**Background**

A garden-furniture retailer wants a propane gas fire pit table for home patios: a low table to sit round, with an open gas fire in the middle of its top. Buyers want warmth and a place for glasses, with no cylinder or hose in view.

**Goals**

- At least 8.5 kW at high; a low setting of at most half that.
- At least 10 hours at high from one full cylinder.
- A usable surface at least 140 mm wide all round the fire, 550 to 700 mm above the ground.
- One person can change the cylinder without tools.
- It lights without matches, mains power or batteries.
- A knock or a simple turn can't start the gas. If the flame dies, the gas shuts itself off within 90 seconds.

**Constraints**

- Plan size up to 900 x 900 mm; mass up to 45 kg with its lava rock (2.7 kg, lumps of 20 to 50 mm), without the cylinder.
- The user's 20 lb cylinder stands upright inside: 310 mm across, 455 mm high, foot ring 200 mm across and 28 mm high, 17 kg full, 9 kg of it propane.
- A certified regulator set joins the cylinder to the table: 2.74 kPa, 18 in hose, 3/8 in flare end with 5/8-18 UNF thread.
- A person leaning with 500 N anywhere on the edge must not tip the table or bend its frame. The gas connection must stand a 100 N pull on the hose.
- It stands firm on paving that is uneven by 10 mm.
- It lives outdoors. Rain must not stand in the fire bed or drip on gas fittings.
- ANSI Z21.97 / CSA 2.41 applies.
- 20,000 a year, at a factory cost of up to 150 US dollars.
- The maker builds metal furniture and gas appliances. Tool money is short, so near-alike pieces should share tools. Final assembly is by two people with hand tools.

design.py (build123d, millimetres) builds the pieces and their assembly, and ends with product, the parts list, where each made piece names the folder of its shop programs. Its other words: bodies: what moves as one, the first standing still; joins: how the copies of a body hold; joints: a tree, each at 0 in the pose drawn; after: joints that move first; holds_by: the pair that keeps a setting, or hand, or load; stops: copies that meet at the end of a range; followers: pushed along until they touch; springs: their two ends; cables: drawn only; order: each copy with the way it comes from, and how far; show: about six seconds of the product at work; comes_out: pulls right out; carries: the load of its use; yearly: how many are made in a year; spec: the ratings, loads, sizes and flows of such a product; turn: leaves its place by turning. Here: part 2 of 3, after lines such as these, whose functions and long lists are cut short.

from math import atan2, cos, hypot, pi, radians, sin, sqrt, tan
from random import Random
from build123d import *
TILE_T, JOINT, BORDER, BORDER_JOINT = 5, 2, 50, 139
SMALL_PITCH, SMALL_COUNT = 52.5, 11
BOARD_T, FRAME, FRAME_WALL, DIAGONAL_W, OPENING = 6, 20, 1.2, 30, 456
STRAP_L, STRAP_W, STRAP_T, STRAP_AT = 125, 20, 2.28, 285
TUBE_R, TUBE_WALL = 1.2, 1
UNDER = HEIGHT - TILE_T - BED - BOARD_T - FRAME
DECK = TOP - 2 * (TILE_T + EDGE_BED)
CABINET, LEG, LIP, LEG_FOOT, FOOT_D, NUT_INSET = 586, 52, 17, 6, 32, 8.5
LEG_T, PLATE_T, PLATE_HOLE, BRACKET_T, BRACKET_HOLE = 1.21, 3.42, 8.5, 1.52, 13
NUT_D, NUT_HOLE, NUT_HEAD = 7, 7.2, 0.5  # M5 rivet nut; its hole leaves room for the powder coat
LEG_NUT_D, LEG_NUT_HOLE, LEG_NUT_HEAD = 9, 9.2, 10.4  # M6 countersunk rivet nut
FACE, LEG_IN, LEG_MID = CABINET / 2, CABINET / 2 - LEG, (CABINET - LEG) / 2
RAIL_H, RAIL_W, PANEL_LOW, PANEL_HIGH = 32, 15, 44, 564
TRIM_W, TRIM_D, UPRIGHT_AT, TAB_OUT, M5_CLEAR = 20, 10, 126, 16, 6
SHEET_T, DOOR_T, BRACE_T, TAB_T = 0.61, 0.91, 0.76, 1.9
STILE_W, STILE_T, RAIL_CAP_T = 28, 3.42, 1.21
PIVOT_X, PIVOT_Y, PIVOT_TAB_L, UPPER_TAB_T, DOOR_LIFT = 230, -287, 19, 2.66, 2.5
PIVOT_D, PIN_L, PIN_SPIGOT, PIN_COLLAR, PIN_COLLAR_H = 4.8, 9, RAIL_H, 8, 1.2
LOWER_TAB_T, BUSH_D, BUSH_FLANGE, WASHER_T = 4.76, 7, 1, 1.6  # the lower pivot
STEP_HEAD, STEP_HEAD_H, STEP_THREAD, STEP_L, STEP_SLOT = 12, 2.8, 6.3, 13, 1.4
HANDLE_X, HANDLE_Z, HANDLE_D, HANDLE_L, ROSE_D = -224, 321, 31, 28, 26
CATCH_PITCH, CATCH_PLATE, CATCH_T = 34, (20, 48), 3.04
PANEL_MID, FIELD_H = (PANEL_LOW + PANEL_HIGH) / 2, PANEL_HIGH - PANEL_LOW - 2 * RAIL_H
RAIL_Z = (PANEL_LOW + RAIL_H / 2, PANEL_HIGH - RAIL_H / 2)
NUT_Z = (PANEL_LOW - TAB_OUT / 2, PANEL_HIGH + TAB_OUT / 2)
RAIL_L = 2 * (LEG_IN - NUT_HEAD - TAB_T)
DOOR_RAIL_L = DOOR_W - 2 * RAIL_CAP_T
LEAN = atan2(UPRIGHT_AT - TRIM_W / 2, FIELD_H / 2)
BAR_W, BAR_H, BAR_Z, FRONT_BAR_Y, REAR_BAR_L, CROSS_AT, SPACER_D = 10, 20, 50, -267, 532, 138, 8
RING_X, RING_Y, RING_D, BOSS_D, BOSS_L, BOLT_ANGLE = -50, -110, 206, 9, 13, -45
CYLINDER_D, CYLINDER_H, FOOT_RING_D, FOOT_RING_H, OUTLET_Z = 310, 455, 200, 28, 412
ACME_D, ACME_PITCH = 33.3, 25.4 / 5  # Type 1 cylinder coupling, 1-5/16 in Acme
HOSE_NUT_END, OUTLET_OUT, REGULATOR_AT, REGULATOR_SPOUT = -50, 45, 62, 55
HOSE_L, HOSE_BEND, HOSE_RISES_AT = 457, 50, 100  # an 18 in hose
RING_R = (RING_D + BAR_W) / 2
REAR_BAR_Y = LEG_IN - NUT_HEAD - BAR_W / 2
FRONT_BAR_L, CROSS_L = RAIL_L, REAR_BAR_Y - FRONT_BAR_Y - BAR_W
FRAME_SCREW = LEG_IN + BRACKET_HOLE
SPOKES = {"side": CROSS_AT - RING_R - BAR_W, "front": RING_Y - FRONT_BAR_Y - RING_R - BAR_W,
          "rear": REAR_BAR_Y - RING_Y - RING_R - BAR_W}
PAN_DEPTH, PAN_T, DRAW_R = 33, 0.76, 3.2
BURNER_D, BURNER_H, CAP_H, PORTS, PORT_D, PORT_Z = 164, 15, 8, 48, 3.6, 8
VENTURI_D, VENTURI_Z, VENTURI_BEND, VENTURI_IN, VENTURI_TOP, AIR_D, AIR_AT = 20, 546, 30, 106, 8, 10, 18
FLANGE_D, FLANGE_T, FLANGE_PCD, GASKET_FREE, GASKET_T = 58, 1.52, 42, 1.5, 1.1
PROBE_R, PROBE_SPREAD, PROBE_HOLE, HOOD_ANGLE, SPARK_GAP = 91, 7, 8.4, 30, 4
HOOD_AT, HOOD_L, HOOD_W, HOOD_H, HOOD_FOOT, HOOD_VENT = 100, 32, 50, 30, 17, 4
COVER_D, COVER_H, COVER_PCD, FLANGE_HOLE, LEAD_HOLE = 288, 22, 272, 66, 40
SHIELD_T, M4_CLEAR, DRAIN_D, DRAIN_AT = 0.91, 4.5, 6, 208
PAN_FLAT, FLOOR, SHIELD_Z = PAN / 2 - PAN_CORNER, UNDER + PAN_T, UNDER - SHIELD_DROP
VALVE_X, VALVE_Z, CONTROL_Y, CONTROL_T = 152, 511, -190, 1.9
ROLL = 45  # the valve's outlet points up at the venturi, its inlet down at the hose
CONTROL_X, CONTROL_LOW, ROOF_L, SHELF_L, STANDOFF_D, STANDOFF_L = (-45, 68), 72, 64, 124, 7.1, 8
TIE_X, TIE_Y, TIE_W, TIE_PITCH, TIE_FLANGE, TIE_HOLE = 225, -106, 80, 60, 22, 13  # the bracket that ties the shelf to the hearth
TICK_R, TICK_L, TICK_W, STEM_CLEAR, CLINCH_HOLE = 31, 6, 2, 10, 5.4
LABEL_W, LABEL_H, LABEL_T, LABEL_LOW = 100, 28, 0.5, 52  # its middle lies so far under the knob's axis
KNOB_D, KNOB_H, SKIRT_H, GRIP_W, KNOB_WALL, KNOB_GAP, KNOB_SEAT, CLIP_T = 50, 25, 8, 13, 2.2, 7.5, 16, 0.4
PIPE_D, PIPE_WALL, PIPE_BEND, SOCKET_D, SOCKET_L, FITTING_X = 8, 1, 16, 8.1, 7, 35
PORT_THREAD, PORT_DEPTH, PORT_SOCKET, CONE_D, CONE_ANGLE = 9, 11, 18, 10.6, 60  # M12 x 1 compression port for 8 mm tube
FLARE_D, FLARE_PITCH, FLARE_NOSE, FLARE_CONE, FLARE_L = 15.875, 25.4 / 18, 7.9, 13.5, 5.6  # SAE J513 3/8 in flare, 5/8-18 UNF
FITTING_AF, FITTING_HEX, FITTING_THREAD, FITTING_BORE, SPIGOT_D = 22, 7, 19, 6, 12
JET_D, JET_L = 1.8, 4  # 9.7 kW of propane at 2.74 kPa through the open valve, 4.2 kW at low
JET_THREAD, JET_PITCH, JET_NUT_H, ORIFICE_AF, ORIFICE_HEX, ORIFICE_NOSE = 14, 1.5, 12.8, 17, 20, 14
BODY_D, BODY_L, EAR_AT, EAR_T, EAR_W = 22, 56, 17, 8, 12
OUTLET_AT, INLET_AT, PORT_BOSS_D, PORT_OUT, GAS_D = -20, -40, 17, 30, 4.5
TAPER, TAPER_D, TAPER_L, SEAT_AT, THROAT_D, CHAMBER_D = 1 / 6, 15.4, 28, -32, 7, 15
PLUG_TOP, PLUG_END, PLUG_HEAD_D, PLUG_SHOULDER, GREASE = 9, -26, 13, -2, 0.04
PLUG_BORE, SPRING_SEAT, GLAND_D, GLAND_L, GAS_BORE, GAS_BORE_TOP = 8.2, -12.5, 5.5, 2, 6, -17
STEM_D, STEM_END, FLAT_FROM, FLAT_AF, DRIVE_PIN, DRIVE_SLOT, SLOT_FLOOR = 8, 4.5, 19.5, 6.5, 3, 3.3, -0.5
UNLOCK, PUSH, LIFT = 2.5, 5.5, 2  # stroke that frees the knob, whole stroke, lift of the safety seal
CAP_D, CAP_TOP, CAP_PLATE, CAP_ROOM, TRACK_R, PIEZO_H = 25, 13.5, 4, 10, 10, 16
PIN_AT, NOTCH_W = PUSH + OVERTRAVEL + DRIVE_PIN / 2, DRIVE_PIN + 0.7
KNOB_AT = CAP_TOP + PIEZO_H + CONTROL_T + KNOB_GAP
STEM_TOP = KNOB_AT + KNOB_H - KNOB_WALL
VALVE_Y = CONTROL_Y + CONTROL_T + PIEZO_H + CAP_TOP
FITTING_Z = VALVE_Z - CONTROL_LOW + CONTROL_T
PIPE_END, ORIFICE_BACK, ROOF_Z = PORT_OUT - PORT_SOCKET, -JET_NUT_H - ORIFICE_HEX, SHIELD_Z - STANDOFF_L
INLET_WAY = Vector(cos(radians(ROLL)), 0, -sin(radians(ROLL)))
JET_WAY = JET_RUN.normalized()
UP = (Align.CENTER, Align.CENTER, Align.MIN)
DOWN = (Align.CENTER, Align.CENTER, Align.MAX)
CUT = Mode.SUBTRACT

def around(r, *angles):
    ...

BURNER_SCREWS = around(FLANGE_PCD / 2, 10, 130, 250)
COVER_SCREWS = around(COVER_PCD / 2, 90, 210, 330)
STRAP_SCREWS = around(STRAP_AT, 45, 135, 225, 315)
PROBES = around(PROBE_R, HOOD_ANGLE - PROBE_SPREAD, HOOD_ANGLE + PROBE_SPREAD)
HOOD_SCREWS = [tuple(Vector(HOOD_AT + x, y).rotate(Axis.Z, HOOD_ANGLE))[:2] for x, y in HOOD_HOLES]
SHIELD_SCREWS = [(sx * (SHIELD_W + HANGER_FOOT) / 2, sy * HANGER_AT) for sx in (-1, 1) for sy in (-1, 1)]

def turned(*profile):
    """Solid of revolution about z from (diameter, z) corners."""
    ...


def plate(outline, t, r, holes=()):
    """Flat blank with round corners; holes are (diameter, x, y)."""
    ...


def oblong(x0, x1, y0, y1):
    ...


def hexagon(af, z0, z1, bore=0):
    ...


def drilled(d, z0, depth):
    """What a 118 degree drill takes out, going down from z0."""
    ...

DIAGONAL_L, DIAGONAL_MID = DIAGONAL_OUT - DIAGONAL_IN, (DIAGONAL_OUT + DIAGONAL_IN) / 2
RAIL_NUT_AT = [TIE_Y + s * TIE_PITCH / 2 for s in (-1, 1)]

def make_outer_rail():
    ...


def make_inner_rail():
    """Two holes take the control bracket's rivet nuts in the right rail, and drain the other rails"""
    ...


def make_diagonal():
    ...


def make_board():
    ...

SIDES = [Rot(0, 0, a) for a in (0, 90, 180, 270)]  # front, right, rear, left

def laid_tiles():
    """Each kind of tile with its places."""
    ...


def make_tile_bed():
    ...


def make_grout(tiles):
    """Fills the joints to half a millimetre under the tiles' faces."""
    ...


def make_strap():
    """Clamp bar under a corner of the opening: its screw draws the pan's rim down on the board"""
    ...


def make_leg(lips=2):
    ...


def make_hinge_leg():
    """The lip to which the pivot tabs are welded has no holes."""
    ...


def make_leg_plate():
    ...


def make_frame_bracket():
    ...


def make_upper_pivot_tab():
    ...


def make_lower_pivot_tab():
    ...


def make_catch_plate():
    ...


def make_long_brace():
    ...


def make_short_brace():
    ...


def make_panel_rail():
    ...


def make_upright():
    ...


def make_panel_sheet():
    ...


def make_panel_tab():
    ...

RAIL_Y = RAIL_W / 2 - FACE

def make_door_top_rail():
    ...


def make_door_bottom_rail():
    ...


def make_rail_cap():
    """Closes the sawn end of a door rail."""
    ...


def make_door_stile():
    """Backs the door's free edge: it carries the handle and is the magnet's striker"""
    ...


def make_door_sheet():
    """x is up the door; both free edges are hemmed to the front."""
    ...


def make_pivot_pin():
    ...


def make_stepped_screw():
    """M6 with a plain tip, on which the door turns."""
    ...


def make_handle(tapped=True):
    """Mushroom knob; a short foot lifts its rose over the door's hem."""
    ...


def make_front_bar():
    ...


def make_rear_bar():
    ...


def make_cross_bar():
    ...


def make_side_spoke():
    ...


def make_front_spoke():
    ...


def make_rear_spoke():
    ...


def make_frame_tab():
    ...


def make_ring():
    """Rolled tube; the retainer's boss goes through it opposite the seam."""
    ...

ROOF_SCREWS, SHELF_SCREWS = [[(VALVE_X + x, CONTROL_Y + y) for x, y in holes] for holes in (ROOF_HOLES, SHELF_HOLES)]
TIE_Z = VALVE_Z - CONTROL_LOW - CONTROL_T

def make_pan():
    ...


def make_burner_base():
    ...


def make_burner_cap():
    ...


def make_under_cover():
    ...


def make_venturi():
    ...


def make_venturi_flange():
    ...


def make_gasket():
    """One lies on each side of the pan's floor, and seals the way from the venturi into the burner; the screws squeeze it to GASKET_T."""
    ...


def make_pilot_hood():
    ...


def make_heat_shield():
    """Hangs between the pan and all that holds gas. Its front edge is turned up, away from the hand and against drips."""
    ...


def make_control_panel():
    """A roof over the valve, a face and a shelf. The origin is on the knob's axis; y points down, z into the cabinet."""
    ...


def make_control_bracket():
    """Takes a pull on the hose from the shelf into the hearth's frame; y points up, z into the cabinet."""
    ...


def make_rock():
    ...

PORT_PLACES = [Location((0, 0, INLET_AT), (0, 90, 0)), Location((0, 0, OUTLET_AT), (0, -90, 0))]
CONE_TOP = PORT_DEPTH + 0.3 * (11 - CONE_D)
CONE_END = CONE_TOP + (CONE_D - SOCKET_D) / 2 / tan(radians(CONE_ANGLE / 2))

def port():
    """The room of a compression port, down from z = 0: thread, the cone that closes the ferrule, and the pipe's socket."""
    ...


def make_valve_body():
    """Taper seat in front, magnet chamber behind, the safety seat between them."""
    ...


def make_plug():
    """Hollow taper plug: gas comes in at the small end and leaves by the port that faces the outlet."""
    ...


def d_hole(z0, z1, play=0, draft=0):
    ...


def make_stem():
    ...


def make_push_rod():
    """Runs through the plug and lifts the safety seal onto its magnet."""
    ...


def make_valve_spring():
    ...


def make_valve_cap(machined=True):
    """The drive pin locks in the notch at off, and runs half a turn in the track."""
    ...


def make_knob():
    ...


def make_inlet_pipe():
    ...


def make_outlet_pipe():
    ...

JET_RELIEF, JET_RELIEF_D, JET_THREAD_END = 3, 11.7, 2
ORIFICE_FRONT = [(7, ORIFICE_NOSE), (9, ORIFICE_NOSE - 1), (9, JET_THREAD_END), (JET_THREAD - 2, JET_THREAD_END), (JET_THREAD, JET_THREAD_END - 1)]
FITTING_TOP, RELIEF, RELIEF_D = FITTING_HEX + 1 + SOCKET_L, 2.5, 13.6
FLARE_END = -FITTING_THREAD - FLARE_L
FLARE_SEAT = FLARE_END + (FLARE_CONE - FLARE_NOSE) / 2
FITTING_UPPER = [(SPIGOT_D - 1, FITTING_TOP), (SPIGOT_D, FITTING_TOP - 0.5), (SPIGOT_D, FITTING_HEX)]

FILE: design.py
FITTING_LOWER = [(FLARE_NOSE, FLARE_END), (FLARE_CONE, FLARE_SEAT), (FLARE_CONE, -FITTING_THREAD), (FLARE_D, 1.2 - FITTING_THREAD), (FLARE_D, 0)]

def make_orifice():
    """Screws into the nut on the venturi's mouth, which lies at z = 0; the outlet pipe is held in its port."""
    neck = JET_RELIEF - JET_NUT_H
    with BuildPart() as part:
        add(turned((0, ORIFICE_NOSE), *ORIFICE_FRONT, (JET_THREAD, neck), (JET_RELIEF_D, neck), (JET_RELIEF_D, -JET_NUT_H), (0, -JET_NUT_H)))
        add(hexagon(ORIFICE_AF, ORIFICE_BACK, -JET_NUT_H))
        mouth, gasway = port(), drilled(FITTING_BORE, 0, ORIFICE_NOSE - JET_L - ORIFICE_BACK)
        with Locations(Location((0, 0, ORIFICE_BACK), (180, 0, 0))):
            add([mouth, gasway], mode=CUT)
        Hole(JET_D / 2)
    return part.part


def make_hose_fitting():
    with BuildPart() as part:
        add(turned((0, FLARE_END), *FITTING_LOWER, (FLARE_D - 2, 0), (FLARE_D - 2, FITTING_HEX), *FITTING_UPPER[::-1], (0, FITTING_TOP)))
        add(hexagon(FITTING_AF, 0, FITTING_HEX))
        add(turned((RELIEF_D, 0), (RELIEF_D, -RELIEF), (20, -RELIEF), (20, 0)), mode=CUT)
        with Locations((0, 0, FITTING_TOP)):
            CounterBoreHole(FITTING_BORE / 2, SOCKET_D / 2, SOCKET_L)
    return part.part


# ---- Bought parts, by their outsides

FLANGE_NUT_H, HANDLE_WASHER_T, RETAINER_L, HOSE_NUT_AT = 4.65, 1.2, 30, -10


def make_screw(d, length, head, height, key=0):
    """Pan head with a cross recess, or button head with a hexagon socket."""
    crown = [(0.45 * head, height), (0.9 * head, 0.4 * height), (head, 0.15 * height)] if key else [(0.6 * head, height), (head, 0.45 * height)]
    with BuildPart() as part:
        add(turned((0, height), *crown, (head, 0), (d, 0), (d, 0.6 - length), (d - 1.2, -length), (0, -length)))
        if key:
            add(hexagon(key, 0.3 * height, height), mode=CUT)
        else:
            with Locations((0, 0, height)), PolarLocations(0, 2, angular_range=180):
                Box(0.45 * head, 0.2 * d, height / 2, align=DOWN, mode=CUT)
    return part.part


def make_washer(bore, d, t):
    return turned((bore, 0), (d, 0), (d, t), (bore, t))


def make_weld_nut(d, side, height):
    with BuildPart() as part:
        Box(side, side, height, align=UP)
        Hole(d / 2)
    return part.part


def make_flange_nut():
    with BuildPart() as part:
        add(turned((4, 0), (10, 0), (10, 0.8), (7, 1.5), (4, 1.5)))
        add(hexagon(7, 1, FLANGE_NUT_H, 4))
    return part.part


def make_clinch_nut():
    return turned((4, -0.9), (CLINCH_HOLE, -0.9), (CLINCH_HOLE, 0), (7.9, 0), (7.9, 2), (4, 2))


def make_rivet_nut(grip):
    return turned((5, NUT_HEAD), (8, NUT_HEAD), (8, 0), (NUT_HOLE, 0), (NUT_HOLE, -grip), (8.6, -grip), (8.6, -grip - 1.2),
                  (NUT_D, -grip - 1.2), (NUT_D, -8), (5, -8))


def make_leg_nut():
    return turned((6, 0), (LEG_NUT_HEAD, 0), (LEG_NUT_HOLE, (LEG_NUT_HOLE - LEG_NUT_HEAD) / 2), (LEG_NUT_HOLE, -FRAME_WALL),
                  (11, -FRAME_WALL), (11, -FRAME_WALL - 1.5), (LEG_NUT_D, -FRAME_WALL - 1.5), (LEG_NUT_D, -11), (6, -11))


def make_foot():
    return turned((0, 0), (FOOT_D, 0), (FOOT_D, 2.5), (FOOT_D - 12, LEG_FOOT), (8, LEG_FOOT), (8, LEG_FOOT + 25), (0, LEG_FOOT + 25))


def make_bush():
    """Slit, so that its barb springs out above the rail's wall."""
    barb = BUSH_FLANGE + TUBE_WALL + 0.3
    with BuildPart() as part:
        add(turned((PIVOT_D + 0.2, 0), (10, 0), (10, BUSH_FLANGE), (BUSH_D, BUSH_FLANGE), (BUSH_D, barb), (BUSH_D + 0.7, barb),
                   (BUSH_D - 0.6, 7), (PIVOT_D + 0.2, 7)))
        with Locations((0, 0, BUSH_FLANGE)):
            Box(10, 1.4, 7, align=UP, mode=CUT)
    return part.part


CATCH_Y = LIP - FACE + CATCH_PLATE[0] / 2


def make_catch():
    reach = CATCH_Y + FACE - TRIM_D - DOOR_T - STILE_T
    with BuildPart() as part:
        with Locations((-reach, 0)):
            Box(reach + 5, 24, 11, align=(Align.MIN, Align.CENTER, Align.MIN))
        Box(10, CATCH_PITCH + 10, 2, align=UP)
        with GridLocations(0, CATCH_PITCH, 1, 2):
            Hole(1.7)
    return part.part


def make_boss():
    return turned((6, 0), (BOSS_D, 0), (BOSS_D, BAR_W), (13, BAR_W), (13, BOSS_L), (6, BOSS_L))


def make_retainer():
    with BuildPart() as part:
        with BuildSketch(Plane.XY.offset(RETAINER_L + 10)):
            Circle(16)
            with PolarLocations(18, 7):
                Circle(5, mode=CUT)
        extrude(amount=10)
        add(turned((0, 0), (5, 0), (6, 0.5), (6, RETAINER_L), (12, RETAINER_L), (12, RETAINER_L + 10), (0, RETAINER_L + 10)))
    return part.part


def make_cylinder():
    """The user's cylinder"""
    r, foot = CYLINDER_D / 2, FOOT_RING_D / 2
    with BuildPart() as part:
        with BuildSketch(Plane.XZ):
            with BuildLine():
                Polyline((foot + 12, FOOT_RING_H), (foot, FOOT_RING_H), (foot, 0), (foot - 3, 0), (foot - 3, 20), (0, 8), (0, 380))
                TangentArc((0, 380), (foot + 12, 360), tangent=(1, 0))
                TangentArc((r, 295), (foot + 12, 360), tangent=(0, 1))
                Line((r, 295), (r, 110))
                TangentArc((r, 110), (foot + 12, FOOT_RING_H), tangent=(0, -1))
            make_face()
        revolve(axis=Axis.Z)
        with BuildSketch(Plane.XY.offset(360)):
            Circle(92)
            Circle(89, mode=CUT)
            split(bisect_by=Plane.XZ.offset(45), keep=Keep.BOTTOM)
        extrude(amount=CYLINDER_H - 360)
        add(turned((0, 370), (30, 370), (30, 432), (12, 432), (12, 438), (56, 438), (56, 448), (0, 448)))
        with Locations(Location((0, 0, OUTLET_Z), (90, 0, 0))):
            add(turned((0, 0), (24, 0), (24, 22), (ACME_D, 22), (ACME_D, OUTLET_OUT), (0, OUTLET_OUT)))
    return part.part


def make_regulator():
    """z runs out from the cylinder's outlet; the hose leaves along +x."""
    with BuildPart() as part:
        add(turned((0, 0), (ACME_D, 0), (ACME_D, -16), (48, -16), (46, 12), (16, 16), (16, 40), (0, 40)))
        with Locations(Location((0, 0, REGULATOR_AT), (90, 0, 0))):
            add(turned((0, -16), (30, -16), (58, -5), (58, 5), (46, 12), (0, 12)))
        with Locations(Location((0, 0, REGULATOR_AT), (0, 90, 0))):
            Cylinder(8.5, REGULATOR_SPOUT, align=UP)
    return part.part

def make_hose_nut():
    """The swivel nut draws the hose tail's 45 degree seat onto the flare."""
    with BuildPart() as part:
        add(hexagon(FITTING_AF, HOSE_NUT_AT - 20, HOSE_NUT_AT))
        add(turned((0, HOSE_NUT_AT - 20), (17, HOSE_NUT_AT - 20), (17, HOSE_NUT_END), (0, HOSE_NUT_END)))
        add(turned((0, HOSE_NUT_AT), (FLARE_D, HOSE_NUT_AT), (FLARE_D, FLARE_SEAT), (FLARE_CONE, FLARE_SEAT),
                   (FITTING_BORE, FLARE_SEAT - (FLARE_CONE - FITTING_BORE) / 2), (FITTING_BORE, HOSE_NUT_END), (0, HOSE_NUT_END)), mode=CUT)
    return part.part


def make_hose(start, end):
    """Hangs in a loop beside the cylinder, then rises to the regulator."""
    x, y, bend = HOSE_RISES_AT, end.Y, end.Z - HOSE_BEND
    curves = pi * (hypot(start.X - x, start.Y - y) + HOSE_BEND) / 2
    low = (start.Z + bend + curves + x - HOSE_BEND - end.X - HOSE_L) / 2
    with BuildPart() as part:
        with BuildLine() as path:
            Line(start, (start.X, start.Y, low))
            TangentArc((start.X, start.Y, low), (x, y, low), tangent=(0, 0, -1))
            Line((x, y, low), (x, y, bend))
            TangentArc((x, y, bend), (x - HOSE_BEND, y, end.Z), tangent=(0, 0, 1))
            Line((x - HOSE_BEND, y, end.Z), end)
        with BuildSketch(Plane(start)):
            Circle(7)
            Circle(FITTING_BORE / 2, mode=CUT)
        sweep(path=path.wire())
    return part.part

def make_drive_pin():
    """Three grooves in its middle; the crests beside them spring back as it is driven in."""
    with BuildPart() as part:
        Cylinder(DRIVE_PIN / 2, 16, align=UP)
        with Locations((0, 0, 8)), PolarLocations(DRIVE_PIN / 2, 3):
            Box(0.5, 0.8, 5, align=(Align.MAX, Align.CENTER, Align.CENTER))
            Box(0.8, 0.4, 5, mode=CUT)
    return part.part


def make_knob_clip():
    """D-shaped sleeve: barbs outside hold it in the knob, a leaf inside presses on the stem's flat"""
    with BuildPart() as part:
        add(d_hole(STEM_TOP - KNOB_SEAT, STEM_TOP, CLIP_T + 0.11, 0.5))
        add(d_hole(STEM_TOP - KNOB_SEAT, STEM_TOP, -0.02), mode=CUT)
    return part.part


def make_grommet():
    """Blind grommet that grips the two leads; the thermocouple's, with its captive nut, goes in by a slit."""
    holes = [Vector(at) - around(PROBE_R, HOOD_ANGLE)[0] for at in PROBES]
    with BuildPart() as part:
        add(turned((0, -1.5), (LEAD_HOLE + 5, -1.5), (LEAD_HOLE + 5, 0), (LEAD_HOLE, 0), (LEAD_HOLE, SHIELD_T), (LEAD_HOLE + 3, SHIELD_T),
                   (LEAD_HOLE - 2, SHIELD_T + 2.5), (LEAD_HOLE - 6, SHIELD_T + 2.5), (LEAD_HOLE - 6, 0.5), (0, 0.5)))
        with Locations(*holes):
            Hole(1.5)
        with Locations(holes[1]):
            Box(0.3, LEAD_HOLE, 10, align=(Align.CENTER, Align.MIN, Align.CENTER), mode=CUT)
    return part.part


def make_warning_label():
    """Tells the user to wait after a missed spark."""
    return plate(oblong(-LABEL_W / 2, LABEL_W / 2, -LABEL_H / 2, LABEL_H / 2), LABEL_T, 3)


def make_tube_nut():
    """Its origin is the port's mouth; the ferrule at its nose is drawn closed in the cone."""
    with BuildPart() as part:
        add(turned((PIPE_D, 1), (12, 1), (12, -7), (CONE_D, -7), (CONE_D, -CONE_TOP), (SOCKET_D, -CONE_END), (PIPE_D, -CONE_END)))
        add(hexagon(13, 1, 7, PIPE_D))
    return part.part


MAGNET_SEAT = -BODY_L - 1.5


def make_magnet_unit():
    face = SEAT_AT - 3 - LIFT
    with BuildPart() as part:
        add(turned((3.1, face), (11, face), (11, 8 - BODY_L), (16, 8 - BODY_L), (16, MAGNET_SEAT), (20, MAGNET_SEAT), (20, MAGNET_SEAT - 1),
                   (8, MAGNET_SEAT - 1), (8, MAGNET_SEAT), (0, MAGNET_SEAT), (0, face - 9), (3.1, face - 9)))
        add(hexagon(20, MAGNET_SEAT - 8, MAGNET_SEAT - 1, 8))
    return part.part


def make_safety_seal():
    return turned((0, SEAT_AT), (11, SEAT_AT), (11, SEAT_AT - 3), (3, SEAT_AT - 3), (3, SEAT_AT - 11), (0, SEAT_AT - 11))


def make_thermocouple_nut():
    with BuildPart() as part:
        Cylinder(4, 10, align=DOWN)
        add(hexagon(9, -15, -10))
    return part.part


def make_piezo():
    with BuildPart() as part:
        with BuildSketch():
            RectangleRounded(24, 2 * EAR_AT + 9, 4)
            with Locations((-20, 8)):
                Rectangle(24, 14)
            Circle(7.1, mode=CUT)
            with Locations(*around(EAR_AT, 90, 270)):
                Circle(M4_CLEAR / 2, mode=CUT)
        extrude(amount=PIEZO_H)
    return part.part


def make_piezo_cam():
    """The igniter's rotor: the stem's flat turns it and slides through it."""
    with BuildPart() as part:
        add(turned((STEM_D + 0.2, CAP_TOP + 0.2), (14, CAP_TOP + 0.2), (14, CAP_TOP + PIEZO_H - 0.2), (0, CAP_TOP + PIEZO_H - 0.2),
                   (0, FLAT_FROM + 0.5), (STEM_D + 0.2, FLAT_FROM + 0.5)))
        add(d_hole(CAP_TOP, CAP_TOP + PIEZO_H, 0.05), mode=CUT)
    return part.part


def make_thermocouple():
    """Goes in tip first from below, and is held between two nuts."""
    return turned((0, -14), (8, -14), (8, 6), (6, 6), (6, 14), (3.5, 18), (3, 24), (0, 24))


def make_electrode():
    """Its tip is a disc, so that the gap is the same however it is turned; the lead plugs on below."""
    disc, z = 2 * (PROBE_R - SPARK_GAP) - BURNER_D, GASKET_T + BURNER_H
    return turned((0, -14), (8, -14), (8, 0), (12, 0), (12, 3), (7, 3), (7, z - 3), (3, z - 3), (3, z - 1), (disc, z - 1), (disc, z + 1), (0, z + 1))


# ---- Places

def facing(at, z, x=None):
    return Plane(at, x_dir=x, z_dir=z).location


PANELS, FACES = SIDES[1:], SIDES[1:] + SIDES[:1]  # the door is the last face; the first leg is front left, the second front right
LEGS = [side * facing((-FACE, -FACE, 0), (0, 1, 0), (0, 0, 1)) for side in SIDES]
SHEET_Y, LIP_Y = TRIM_D - FACE, NUT_INSET - FACE
PANEL_NUTS = [side * facing((s * LEG_IN, LIP_Y, z), (-s, 0, 0)) for side in PANELS for z in NUT_Z for s in (-1, 1)]
FRONT_NUTS = [facing((s * LEG_IN, -FRAME_SCREW, BAR_Z), (-s, 0, 0)) for s in (-1, 1)]
REAR_NUTS = [facing((s * FRAME_SCREW, LEG_IN, BAR_Z), (0, -1, 0)) for s in (1, -1)]
CATCH_PLACE = facing((-LEG_IN, CATCH_Y, HANDLE_Z), (1, 0, 0), (0, 1, 0))
BEHIND_HANDLE = facing((HANDLE_X, SHEET_Y + DOOR_T + STILE_T, HANDLE_Z), (0, 1, 0))
LOWER_TAB_Z = PANEL_LOW - BUSH_FLANGE - LOWER_TAB_T
RING_PLACE = Pos(RING_X, RING_Y, BAR_Z)
BOLT = RING_PLACE * Rot(0, 0, BOLT_ANGLE) * Rot(0, 90, 0)
SHIFT = (RING_D - FOOT_RING_D) / 2
CYLINDER = RING_PLACE * Pos(*around(-SHIFT, BOLT_ANGLE)[0], BAR_H / 2 - FOOT_RING_H)
REGULATOR = CYLINDER * facing((0, -OUTLET_OUT, OUTLET_Z), (0, -1, 0), (1, 0, 0))
VALVE = facing((VALVE_X, VALVE_Y, VALVE_Z), (0, -1, 0), INLET_WAY)
JET = facing(Vector(0, 0, VENTURI_Z) - VENTURI_IN * JET_WAY, JET_WAY, (0, 0, 1))
FITTING = Pos(VALVE_X + FITTING_X, VALVE_Y - INLET_AT, FITTING_Z)
FLIP = Rot(180, 0, 0)
RAIL_NUTS = [Pos(TIE_X + TIE_HOLE, y, UNDER) * FLIP for y in RAIL_NUT_AT]
BURNER_Z, FLANGE_Z = FLOOR + GASKET_T, UNDER - GASKET_T - FLANGE_T

if __name__ == "__main__":
    tiles = laid_tiles()
    outer_rail, inner_rail, diagonal, strap, leg_nut = make_outer_rail(), make_inner_rail(), make_diagonal(), make_strap(), make_leg_nut()
    leg, leg_plate, bracket, foot = make_leg(), make_leg_plate(), make_frame_bracket(), make_foot()
    rail, sheet, tab, upright = make_panel_rail(), make_panel_sheet(), make_panel_tab(), make_upright()
    long_brace, short_brace = make_long_brace(), make_short_brace()
    cross_bar, side_spoke, frame_tab = make_cross_bar(), make_side_spoke(), make_frame_tab()
    rail_cap, gasket, standoff = make_rail_cap(), make_gasket(), make_washer(4, STANDOFF_D, STANDOFF_L)
    panel_nut, frame_nut, rail_nut = [make_rivet_nut(grip) for grip in (LEG_T, BRACKET_T, FRAME_WALL)]
    foot_nut, strap_nut, burner_nut = make_weld_nut(8, 14, 6.5), make_weld_nut(5, 9, 4.2), make_weld_nut(4, 7, 3.5)
    m3x5, m6x12 = make_screw(3, 5, 5.6, 2.4), make_screw(6, 12, 12, 4.6)
    m4x6, m4x8, m4x10, m4x25 = [make_screw(4, length, 8, 3.1) for length in (6, 8, 10, 25)]
    m5x8, m5x16, m5x20 = [make_screw(5, length, 9.5, 3.7) for length in (8, 16, 20)]
    button = make_screw(5, 12, 9.5, 2.75, key=3)  # a key has room beside the rails where a screwdriver has none
    spacer = make_washer(5.3, SPACER_D, BAR_W - TUBE_WALL)
    m4_nut, clinch_nut, probe_nut, tube_nut = make_flange_nut(), make_clinch_nut(), hexagon(13, 0, 4, 8), make_tube_nut()
    frame_z = UNDER + FRAME / 2
    assembly = Compound(children=[
        *[side * Pos(0, (FRAME - DECK) / 2, frame_z) * outer_rail for side in SIDES],  # Outer rail
        *[side * Pos(0, -(FRAME + OPENING) / 2, frame_z) * inner_rail for side in SIDES],  # Inner rail
        *[side * Rot(0, 0, 225) * Pos(DIAGONAL_MID, 0, frame_z) * diagonal for side in SIDES],  # Diagonal
        *[side * Pos(-LEG_MID, -LEG_MID, UNDER) * FLIP * leg_nut for side in SIDES],  # Leg nut
        *[place * rail_nut for place in RAIL_NUTS],  # Rail nut
        Pos(0, 0, UNDER + FRAME) * make_board(),  # Board-1
        make_tile_bed(),  # Tile bed-1
        *tiles["Corner tile"],  # Corner tile
        *tiles["Long border tile"],  # Long border tile
        *tiles["Short border tile"],  # Short border tile
        *tiles["Corner edge tile"],  # Corner edge tile
        *tiles["Mirrored corner edge tile"],  # Mirrored corner edge tile
        *tiles["Long edge tile"],  # Long edge tile
        *tiles["Short edge tile"],  # Short edge tile
        *tiles["Band corner tile"],  # Band corner tile
        *tiles["Small tile"],  # Small tile
        *tiles["Triangle tile A"],  # Triangle tile A
        *tiles["Triangle tile B"],  # Triangle tile B
        *tiles["Triangle tile C"],  # Triangle tile C
        *tiles["Triangle tile D"],  # Triangle tile D
        *tiles["Triangle tile E"],  # Triangle tile E
        *tiles["Mirrored triangle tile B"],  # Mirrored triangle tile B
        *tiles["Mirrored triangle tile C"],  # Mirrored triangle tile C
        *tiles["Mirrored triangle tile D"],  # Mirrored triangle tile D
        *tiles["Mirrored triangle tile E"],  # Mirrored triangle tile E
        make_grout(tiles),  # Grout-1
        *[LEGS[k] * leg for k in (0, 2, 3)],  # Leg
        LEGS[1] * make_hinge_leg(),  # Hinge leg-1
        *[side * Pos(-LEG_MID, -LEG_MID, z) * leg_plate for z in (LEG_FOOT, UNDER - PLATE_T) for side in SIDES],  # Leg plate
        *[side * facing((-LEG_IN, -LEG_IN, BAR_Z), (0, -1, 0), (0, 0, 1)) * bracket for side in SIDES],  # Frame bracket
        *[side * Pos(-LEG_MID, -LEG_MID, LEG_FOOT + PLATE_T) * foot_nut for side in SIDES],  # Foot nut
        *[side * Pos(-LEG_MID, -LEG_MID) * foot for side in SIDES],  # Foot
        *[side * Pos(-LEG_MID, -LEG_MID, UNDER - PLATE_T) * FLIP * m6x12 for side in SIDES],  # Leg screw
        *[place * panel_nut for place in PANEL_NUTS],  # Panel nut
        *[place * frame_nut for place in FRONT_NUTS + REAR_NUTS],  # Frame nut
        Pos(PIVOT_X, PIVOT_Y, PANEL_HIGH + DOOR_LIFT) * make_upper_pivot_tab(),  # Upper pivot tab-1
        Pos(PIVOT_X, PIVOT_Y, LOWER_TAB_Z) * make_lower_pivot_tab(),  # Lower pivot tab-1
        CATCH_PLACE * Pos(0, 0, -CATCH_T) * make_catch_plate(),  # Catch plate-1
        CATCH_PLACE * make_catch(),  # Magnetic catch-1
        *[CATCH_PLACE * Pos(0, s * CATCH_PITCH / 2, 2) * m3x5 for s in (-1, 1)],  # Catch screw
        *[side * Pos(0, RAIL_Y, z) * rail for side in PANELS for z in RAIL_Z],  # Panel rail
        *[side * facing((0, SHEET_Y, PANEL_MID), (0, 1, 0), (1, 0, 0)) * sheet for side in PANELS],  # Panel sheet
        *[side * facing((s * (RAIL_L + TAB_T) / 2, RAIL_Y, z), (up, 0, 0), (0, 1, 0)) * Pos(0, 0, -TAB_T / 2) * tab
          for side in PANELS for z, up in zip(RAIL_Z, (-1, 1)) for s in (-1, 1)],  # Panel tab
        *[side * Pos(s * UPRIGHT_AT, TRIM_D / 2 - FACE, PANEL_MID) * Rot(0, 90, 0) * upright for side in FACES for s in (-1, 1)],  # Upright
        *[side * facing((0, -FACE, PANEL_MID), (0, 1, 0), (sin(LEAN), 0, cos(LEAN))) * long_brace for side in FACES],  # Long brace
        *[side * facing((0, -FACE, PANEL_MID), (0, 1, 0), (-s * sin(LEAN), 0, s * cos(LEAN))) * short_brace for side in FACES for s in (-1, 1)],  # Short brace
        *[place * Pos(0, 0, NUT_HEAD + TAB_T) * button for place in PANEL_NUTS + FRONT_NUTS],  # Panel screw
        Pos(0, RAIL_Y, RAIL_Z[0]) * make_door_bottom_rail(),  # Door bottom rail-1
        Pos(0, RAIL_Y, RAIL_Z[1]) * make_door_top_rail(),  # Door top rail-1
        facing((0, SHEET_Y + DOOR_T, PANEL_MID), (0, -1, 0), (0, 0, 1)) * make_door_sheet(),  # Door sheet-1
        *[facing((s * DOOR_RAIL_L / 2, RAIL_Y, z), (s, 0, 0), (0, 1, 0)) * rail_cap for z in RAIL_Z for s in (-1, 1)],  # Rail cap
        facing((HANDLE_X, SHEET_Y + DOOR_T, PANEL_MID), (0, 1, 0), (1, 0, 0)) * make_door_stile(),  # Door stile-1
        Pos(PIVOT_X, PIVOT_Y, PANEL_HIGH) * make_pivot_pin(),  # Pivot pin-1
        Pos(PIVOT_X, PIVOT_Y, PANEL_LOW - BUSH_FLANGE) * make_bush(),  # Door bush-1
        Pos(PIVOT_X, PIVOT_Y, LOWER_TAB_Z) * FLIP * make_washer(6.1, 11.8, WASHER_T),  # Pivot washer-1
        Pos(PIVOT_X, PIVOT_Y, LOWER_TAB_Z - WASHER_T) * FLIP * make_stepped_screw(),  # Stepped screw-1
        facing((HANDLE_X, SHEET_Y, HANDLE_Z), (0, -1, 0)) * make_handle(),  # Handle-1
        BEHIND_HANDLE * make_washer(5.1, 9.2, HANDLE_WASHER_T),  # Handle washer-1
        BEHIND_HANDLE * Pos(0, 0, HANDLE_WASHER_T) * m5x16,  # Handle screw-1
        Pos(0, FRONT_BAR_Y, BAR_Z) * make_front_bar(),  # Front bar-1
        Pos(0, REAR_BAR_Y, BAR_Z) * make_rear_bar(),  # Rear bar-1
        *[Pos(RING_X + s * CROSS_AT, (FRONT_BAR_Y + REAR_BAR_Y) / 2, BAR_Z) * SIDES[1] * cross_bar for s in (-1, 1)],  # Cross bar
        *[RING_PLACE * Pos(s * (RING_R + (BAR_W + SPOKES["side"]) / 2), 0) * side_spoke for s in (-1, 1)],  # Side spoke
        RING_PLACE * SIDES[3] * Pos(RING_R + (BAR_W + SPOKES["front"]) / 2, 0) * make_front_spoke(),  # Front spoke-1
        RING_PLACE * SIDES[1] * Pos(RING_R + (BAR_W + SPOKES["rear"]) / 2, 0) * make_rear_spoke(),  # Rear spoke-1
        RING_PLACE * Rot(0, 0, BOLT_ANGLE + 180) * make_ring(),  # Ring-1

        *[facing((s * FRONT_BAR_L / 2, FRONT_BAR_Y, BAR_Z), (s, 0, 0), (0, 1, 0)) * frame_tab for s in (-1, 1)],  # Frame tab
        *[place * Pos(0, 0, NUT_HEAD + TUBE_WALL) * spacer for place in REAR_NUTS],  # Frame spacer
        *[place * Pos(0, 0, NUT_HEAD + BAR_W) * m5x20 for place in REAR_NUTS],  # Frame screw
        BOLT * Pos(0, 0, RING_D / 2) * make_boss(),  # Retainer boss-1
        BOLT * Pos(0, 0, FOOT_RING_D / 2 - SHIFT) * make_retainer(),  # Retainer bolt-1
        Pos(0, 0, UNDER) * make_pan(),  # Pan-1
        *[side * Rot(0, 0, 45) * Pos(STRAP_AT, 0, UNDER - STRAP_T) * strap for side in SIDES],  # Strap
        *[Pos(x, y, FLOOR) * strap_nut for x, y in STRAP_SCREWS],  # Strap nut
        *[Pos(x, y, UNDER - STRAP_T) * FLIP * m5x8 for x, y in STRAP_SCREWS],  # Strap screw
        Pos(0, 0, BURNER_Z) * make_burner_base(),  # Burner base-1
        Pos(0, 0, BURNER_Z + BURNER_H + CAP_H) * FLIP * make_burner_cap(),  # Burner cap-1
        facing(JET.position, JET_WAY.cross(Vector(0, 0, 1)), JET_WAY) * make_venturi(),  # Venturi-1
        Pos(0, 0, FLANGE_Z) * make_venturi_flange(),  # Venturi flange-1
        JET * FLIP * Rot(0, 0, 30) * hexagon(21, 0, JET_NUT_H, JET_THREAD),  # Jet nut-1
        *[Pos(0, 0, z + GASKET_T / 2) * gasket for z in (UNDER - GASKET_T, FLOOR)],  # Gasket
        *[Pos(x, y, FLANGE_Z) * FLIP * m4x10 for x, y in BURNER_SCREWS],  # Burner screw
        *[Pos(x, y, BURNER_Z + PAN_T) * burner_nut for x, y in BURNER_SCREWS],  # Burner nut
        Pos(*PROBES[0], FLOOR) * make_electrode(),  # Electrode-1
        Pos(*PROBES[1], FLOOR) * make_thermocouple(),  # Thermocouple-1

        *[place * probe_nut for place in [Pos(*at, UNDER) * FLIP for at in PROBES] + [Pos(*PROBES[1], FLOOR)]],  # Probe nut
        Rot(0, 0, HOOD_ANGLE) * Pos(HOOD_AT, 0, FLOOR + HOOD_H) * FLIP * make_pilot_hood(),  # Pilot hood-1
        *[Pos(x, y, FLOOR + PAN_T) * m4x8 for x, y in HOOD_SCREWS],  # Hood screw
        Pos(0, 0, UNDER - COVER_H) * make_under_cover(),  # Under cover-1
        Pos(*around(PROBE_R, HOOD_ANGLE)[0], SHIELD_Z) * make_grommet(),  # Grommet-1
        Pos(0, 0, SHIELD_Z) * make_heat_shield(),  # Heat shield-1
        facing((VALVE_X, CONTROL_Y, VALVE_Z), (0, 1, 0), (1, 0, 0)) * make_control_panel(),  # Control panel-1
        facing((VALVE_X + sum(CONTROL_X) / 2, CONTROL_Y, VALVE_Z - LABEL_LOW), (0, -1, 0), (1, 0, 0)) * make_warning_label(),  # Warning label-1
        *[Pos(x, y, ROOF_Z) * standoff for x, y in ROOF_SCREWS],  # Standoff
        *[Pos(x, y, FITTING_Z) * clinch_nut for x, y in SHELF_SCREWS],  # Control nut
        *[Pos(x, y, SHIELD_Z + SHIELD_T) * m4x6 for x, y in ROOF_SCREWS],  # Control screw
        facing((TIE_X, TIE_Y, TIE_Z), (-1, 0, 0), (0, -1, 0)) * make_control_bracket(),  # Control bracket-1
        *[Pos(x, y, TIE_Z) * FLIP * m4x8 for x, y in SHELF_SCREWS],  # Shelf screw
        *[place * Pos(0, 0, NUT_HEAD + CONTROL_T) * button for place in RAIL_NUTS],  # Rail screw
        *[Pos(x, y, FLOOR) * m4x8 for x, y in COVER_SCREWS + SHIELD_SCREWS],  # Pan screw
        *[Pos(x, y, UNDER - t) * FLIP * m4_nut for t, screws in ((PAN_T, COVER_SCREWS), (0, HOOD_SCREWS)) for x, y in screws],  # Pan nut
        *[Pos(x, y, UNDER - SHIELD_T) * FLIP * clinch_nut for x, y in SHIELD_SCREWS],  # Shield nut
        VALVE * make_valve_body(),  # Valve body-1
        VALVE * make_plug(),  # Plug-1
        VALVE * Pos(0, 0, SPRING_SEAT - GLAND_L / 2) * Torus(2.25, 0.75),  # Rod seal-1
        VALVE * Pos(0, 0, SPRING_SEAT) * make_washer(3.2, 7, 0.5),  # Spring washer-1
        VALVE * Pos(0, 0, SPRING_SEAT + 0.5) * make_valve_spring(),  # Valve spring-1
        VALVE * make_push_rod(),  # Push rod-1
        VALVE * make_stem(),  # Stem-1
        VALVE * Location((0, -PLUG_HEAD_D / 2, PIN_AT), (-90, 0, 0)) * make_drive_pin(),  # Drive pin-1
        VALVE * make_valve_cap(),  # Valve cap-1
        *[VALVE * Pos(x, y, CAP_PLATE) * m4x10 for x, y in around(EAR_AT, 0, 180)],  # Cap screw
        VALVE * Pos(0, 0, MAGNET_SEAT) * make_washer(16.2, 20, 1.5),  # Sealing washer-1
        VALVE * make_magnet_unit(),  # Magnet unit-1
        VALVE * make_safety_seal(),  # Safety seal-1
        VALVE * Pos(0, 0, MAGNET_SEAT) * make_thermocouple_nut(),  # Thermocouple nut-1
        VALVE * Pos(0, 0, CAP_TOP) * make_piezo(),  # Piezo-1
        VALVE * make_piezo_cam(),  # Piezo cam-1
        *[VALVE * Pos(x, y, KNOB_AT - KNOB_GAP) * m4x25 for x, y in around(EAR_AT, 90, 270)],  # Valve screw
        VALVE * Pos(0, 0, KNOB_AT) * Rot(0, 0, ROLL) * make_knob(),  # Knob-1
        VALVE * make_knob_clip(),  # Knob clip-1
        *[mouth * tube_nut for mouth in [VALVE * place * Pos(0, 0, PORT_OUT) for place in PORT_PLACES] + [JET * Pos(0, 0, ORIFICE_BACK) * FLIP]],  # Tube nut
        VALVE * facing((PIPE_END, 0, INLET_AT), (0, 0, -1), (1, 0, 0)) * make_inlet_pipe(),  # Inlet pipe-1
        facing((VALVE * Pos(-PIPE_END, 0, OUTLET_AT)).position, JET_WAY.cross(INLET_WAY), -INLET_WAY) * make_outlet_pipe(),  # Outlet pipe-1
        JET * make_orifice(),  # Orifice-1
        FITTING * make_hose_fitting(),  # Hose fitting-1
        FITTING * hexagon(24, -CONTROL_T - 6, -CONTROL_T, FLARE_D),  # Fitting nut-1
        FITTING * make_hose_nut(),  # Hose nut-1
        make_hose(FITTING.position + (0, 0, HOSE_NUT_END), REGULATOR.position + (REGULATOR_SPOUT, -REGULATOR_AT, 0)),  # Hose-1
        REGULATOR * make_regulator(),  # Regulator-1
        CYLINDER * make_cylinder(),  # Cylinder-1
        Pos(0, 0, FLOOR) * make_rock(),  # Lava rock-1
    ])


# ---- Product

def copies(name, *numbers):
    return [f"{name}-{k}" for k in numbers]


def put(names, way=None, travel=40, **more):
    return {"put": [names] if isinstance(names, str) else names, **({"from": way, "travel": travel} if way else {}), **more}


def on(side, *way):
    """A direction given for the front, turned to that side."""
    return [round(v, 4) for v in Vector(*way).rotate(Axis.Z, 90 * side)]


def tiles_on(kinds, *sides):
    return [f"{name}-{side * count + k + 1}" for name, count in kinds.items() for side in sides for k in range(count)]


def valve(x, y, z):
    return list((VALVE * Pos(x, y, z)).position)


def thread(d, pitch, z0, z1, male=False, at=(0, 0)):
    return {"male": male, "d": d, "pitch": pitch, "from": [*at, z0], "to": [*at, z1]}


def made(material, finish, *names):
    return {name: {"folder": name.lower().replace(" ", "_"), "material": material, "finish": finish} for name in names}


def bought(name, finish, material, *threads, **more):
    return {"bought": name, "finish": finish, "material": material, **({"threads": list(threads)} if threads else {}), **more}


PAINT, ZINC, STAINLESS = "#74777a paint", "zinc steel", "stainless steel"
TOP_TILES = {"Corner tile": 1, "Long border tile": 1, "Short border tile": 2, "Band corner tile": 1, "Small tile": SMALL_COUNT - 1,
             **{f"Triangle tile {c}": 1 for c in "ABCDE"}, **{f"Mirrored triangle tile {c}": 1 for c in "BCDE"}}  # copies on each side
EDGE_TILES = {"Corner edge tile": 1, "Mirrored corner edge tile": 1, "Long edge tile": 1, "Short edge tile": 2}
HOSE = "propane regulator 2.74 kPa with excess-flow Type 1 coupling and 18 in NBR hose, 3/8 in flare"
MAGNET = "thermoelectric safety magnet cartridge M16x1, 15 mV, with sprung NBR seal"
PIEZO = "rotary piezo igniter 15 kV for an 8 mm D-stem"
pieces = {
    **made("mild steel S235", PAINT, "Outer rail", "Inner rail", "Diagonal", "Panel rail", "Upright", "Door top rail", "Door bottom rail",
           "Front bar", "Rear bar", "Cross bar", "Side spoke", "Front spoke", "Rear spoke", "Ring", "Leg", "Hinge leg"),
    **made("steel DC01", PAINT, "Leg plate", "Frame bracket", "Upper pivot tab", "Lower pivot tab", "Catch plate", "Panel sheet",
           "Panel tab", "Long brace", "Short brace", "Door sheet", "Door stile", "Rail cap", "Frame tab", "Strap"),
    **made("galvanised steel DX51D", ZINC, "Heat shield", "Control panel", "Control bracket"),
    **made("stainless steel 304", STAINLESS, "Pan", "Burner base", "Burner cap", "Venturi", "Venturi flange", "Pilot hood", "Under cover",
           "Valve spring"),
    **made("cold-heading steel C10C", PAINT, "Pivot pin"), **made("cold-heading steel C10C", "nickel", "Stepped screw"),
    **made("zinc", "nickel", "Handle"), **made("zinc", "zinc", "Valve cap"), **made("PA6-GF30", "black plastic", "Knob"),
    **made("brass CW617N", "brass", "Valve body"), **made("brass C360", "brass", "Plug", "Stem", "Orifice", "Hose fitting"),
    **made("brass C260", "brass", "Push rod"), **made("copper", "copper", "Inlet pipe", "Outlet pipe"),
    **{name: bought(f"flat glazed ceramic tile {TILE_T} mm, wet-sawn: {name.lower()}", "#c9c3b6 paint", "ceramic") for name in TOP_TILES | EDGE_TILES},
    "Board": bought("fibre-cement board 6 mm, cut to size", "grey paint", "fibre cement", grams=3400),
    "Tile bed": bought("flexible cement tile adhesive", "grey paint", "cement", grams=950),
    "Grout": bought("cement grout", "#2e2c2a paint", "cement", grams=300),
    "Lava rock": bought("lava rock 20 to 50 mm, one fill", "#9c8a80 paint", "stone", grams=2700),
    # These are black nickel plated against rust
    **{name: {"bought": size, "finish": "blackened steel"} for name, size in {
        "Leg screw": "ISO7045 M6x12", "Panel screw": "ISO7380 M5x12", "Rail screw": "ISO7380 M5x12",
        "Frame screw": "ISO7045 M5x20", "Catch screw": "ISO7045 M3x5"}.items()},
    # Cap, valve and catch screws go in with threadlocker
    **{name: {"bought": size, "finish": STAINLESS, "material": "stainless steel 304"} for name, size in {
        "Strap screw": "ISO7045 M5x8", "Handle screw": "ISO7045 M5x16", "Cap screw": "ISO7045 M4x10", "Valve screw": "ISO7045 M4x25",
        "Burner screw": "ISO7045 M4x10", "Hood screw": "ISO7045 M4x8", "Pan screw": "ISO7045 M4x8", "Probe nut": "ISO4035 M8x1",
        "Control screw": "ISO7045 M4x6", "Shelf screw": "ISO7045 M4x8", "Jet nut": "ISO4032 M14x1.5", "Spring washer": "ISO7089 M3"}.items()},
    **{name: {"bought": size, "finish": ZINC} for name, size in {"Control nut": "CLINCH M4", "Shield nut": "CLINCH M4", "Standoff": "STANDOFF M4x8"}.items()},
    "Gasket": bought("ceramic-fibre felt burner gasket 58 x 20 x 1.5, 1000 C", "white paint", "ceramic-fibre felt", grams=1),
    "Pan nut": bought("serrated flange nut M4 A2", STAINLESS, "stainless steel 304", thread(4, 0.7, 0, FLANGE_NUT_H)),
    "Pivot washer": bought("spring lock washer DIN 127 M6 A2", STAINLESS, "stainless steel 304"),
    "Handle washer": bought("spring lock washer DIN 127 M5 A2", STAINLESS, "stainless steel 304"),
    "Drive pin": bought("grooved pin ISO 8742 3x16, hardened", ZINC, "alloy steel 42CrMo4"),
    "Knob clip": bought("barbed spring clip for a knob on an 8 mm D-stem", STAINLESS, "stainless spring steel 301"),
    "Grommet": bought("slit blind silicone grommet for a 40 mm hole", "black rubber", "silicone"),
    "Warning label": bought("self-adhesive aluminium label 100 x 28 x 0.5, printed: after a miss, turn off and wait 5 minutes before trying again",
                            "white paint", "aluminium", grams=4),
    "Rod seal": {"bought": "ORING 3x1.5", "material": "rubber NBR"},
    "Leg nut": bought("rivet nut M6, countersunk", ZINC, "steel", thread(6, 1, 0, -11), set=True),
    **{name: bought("rivet nut M5, thin head", ZINC, "steel", thread(5, 0.8, NUT_HEAD, -8), set=True) for name in ("Panel nut", "Frame nut", "Rail nut")},
    "Foot nut": bought("square weld nut DIN 928 M8", PAINT, "mild steel S235", thread(8, 1.25, 6.5, 0)),
    "Strap nut": bought("square weld nut DIN 928 M5 A2", STAINLESS, "stainless steel 304", thread(5, 0.8, 0, 4.2)),
    "Burner nut": bought("square weld nut DIN 928 M4 A2", STAINLESS, "stainless steel 304", thread(4, 0.7, 0, 3.5)),
    "Frame spacer": bought("spacer sleeve 5.3x8x9", ZINC, "steel"),
    "Retainer boss": bought("round weld nut M6 with long spigot", PAINT, "mild steel S235", thread(6, 1, BOSS_L, 0)),
    "Foot": bought("levelling foot 32 mm, M8x25 steel stud", "black plastic", "steel", thread(8, 1.25, LEG_FOOT, LEG_FOOT + 25, True), grams=16),
    "Retainer bolt": bought("star knob screw DIN 6336, M6x30 steel stud", "black plastic", "steel", thread(6, 1, RETAINER_L, 0, True), grams=16),
    "Door bush": bought("snap-in nylon bush, 5 mm bore, for a 7 mm hole", "black plastic", "PA6"),
    "Magnetic catch": bought("magnetic door catch 25 N", "black plastic", "ferrite", grams=18),
    "Electrode": bought("spark electrode with a disc tip, alumina, M8x1 body", "white paint", "ceramic", thread(8, 1, 0, -14, True)),
    "Thermocouple": bought("thermocouple 30 mV, threaded M8x1 body", "brass", "brass", thread(8, 1, 6, -14, True)),
    "Thermocouple nut": bought("thermocouple lead nut M8x1", "brass", "brass", thread(8, 1, -10, 0, True)),
    "Magnet unit": bought(MAGNET, "brass", "brass", thread(16, 1, MAGNET_SEAT, 8 - BODY_L, True), thread(8, 1, MAGNET_SEAT - 8, MAGNET_SEAT)),
    "Safety seal": bought(MAGNET, "black rubber", "brass"),
    "Sealing washer": bought("copper sealing ring DIN 7603 16x20x1.5", "copper", "copper"),
    "Piezo": bought(PIEZO, "zinc", "zinc", grams=40), "Piezo cam": bought(PIEZO, "zinc", "zinc"),
    "Tube nut": bought("compression nut M12x1 with break-off ferrule, for 8 mm tube", "brass", "brass", thread(12, 1, 1, -7, True)),
    "Fitting nut": bought("bulkhead lock nut 5/8-18 UNF", "brass", "brass", thread(FLARE_D, FLARE_PITCH, -CONTROL_T, -CONTROL_T - 6)),
    "Hose nut": bought(HOSE, "brass", "brass", thread(FLARE_D, FLARE_PITCH, HOSE_NUT_AT, FLARE_SEAT)),
    "Hose": bought(HOSE, "black rubber", "rubber NBR", tube=14),
    "Regulator": bought(HOSE, "zinc", "zinc", thread(ACME_D, ACME_PITCH, -16, 0), grams=300),
    # The cylinder is the user's and is not supplied
    "Cylinder": bought("20 lb propane cylinder, full", "white paint", "steel", grams=17000,
                       threads=[{"male": True, "d": ACME_D, "pitch": ACME_PITCH, "from": [0, -22, OUTLET_Z], "to": [0, -OUTLET_OUT, OUTLET_Z]}]),
}
pieces["Hose fitting"]["threads"] = [thread(FLARE_D, FLARE_PITCH, -RELIEF, -FITTING_THREAD, True)]
pieces["Orifice"]["threads"] = [thread(JET_THREAD, JET_PITCH, JET_RELIEF - JET_NUT_H, JET_THREAD_END, True),
                                thread(12, 1, ORIFICE_BACK, ORIFICE_BACK + PORT_THREAD)]
pieces["Stepped screw"]["threads"] = [thread(6, 1, 0, -STEP_THREAD, True)]
pieces["Lower pivot tab"]["threads"] = [thread(6, 1, 0, LOWER_TAB_T)]

ABOVE, BELOW, FRONT, BEHIND, LEFT, RIGHT = [0, 0, 1], [0, 0, -1], [0, -1, 0], [0, 1, 0], [-1, 0, 0], [1, 0, 0]
joins, order = [], []


def join(kind, first, *others):
    joins.extend([first, other, kind] for other in others)


def group(name, *steps):
    return {"group": name, "steps": list(steps)}

# Hearth: MIG-welded frame, the board on heat-resistant silicone, the tiles on cement adhesive
for k in range(1, 5):
    join("weld", f"Diagonal-{k}", *copies("Outer rail", k, (k - 2) % 4 + 1), *copies("Inner rail", k, (k - 2) % 4 + 1))
    join("stake", f"Leg nut-{k}", f"Diagonal-{k}")
    join("glue", "Board-1", f"Outer rail-{k}", f"Inner rail-{k}", f"Diagonal-{k}")
join("stake", "Rail nut-1", "Inner rail-2")
join("stake", "Rail nut-2", "Inner rail-2")
join("glue", "Tile bed-1", "Board-1", *copies("Outer rail", 1, 2, 3, 4), *tiles_on(TOP_TILES | EDGE_TILES, 0, 1, 2, 3), "Grout-1")
order += [put("Diagonal-1")]
for k in range(1, 5):
    order += [put(copies("Outer rail", k) + copies("Inner rail", k), ABOVE)] + [put(f"Diagonal-{k + 1}", ABOVE)] * (k < 4)
order += [put(copies("Leg nut", 1, 2, 3, 4) + copies("Rail nut", 1, 2), BELOW), put("Board-1", ABOVE), put("Tile bed-1", ABOVE),
          put(tiles_on(TOP_TILES, 0, 1, 2, 3), ABOVE), *[put(tiles_on(EDGE_TILES, k), on(k, 0, -1, 0)) for k in range(4)], put("Grout-1", in_place="poured")]

# The fire unit is built and fired on the bench, then dropped into the hearth as one
# The burner is seam welded, flange and jet nut are TIG welded all round, the other nuts are projection welded
join("weld", "Burner base-1", "Burner cap-1", *copies("Burner nut", 1, 2, 3))
join("weld", "Venturi-1", "Venturi flange-1", "Jet nut-1")
join("weld", "Pan-1", *copies("Strap nut", 1, 2, 3, 4))
join("solder", "Inlet pipe-1", "Hose fitting-1")
join("crimp", "Tube nut-1", "Inlet pipe-1")
join("crimp", "Tube nut-2", "Outlet pipe-1")
join("crimp", "Tube nut-3", "Outlet pipe-1")
join("press", "Control panel-1", *copies("Standoff", 1, 2, 3, 4), *copies("Control nut", 1, 2))
join("glue", "Warning label-1", "Control panel-1")
join("press", "Heat shield-1", *copies("Shield nut", 1, 2, 3, 4))
join("press", "Stem-1", "Drive pin-1")
join("press", "Knob-1", "Knob clip-1")
join("clamp", "Knob clip-1", "Stem-1")
join("snap", "Grommet-1", "Heat shield-1")
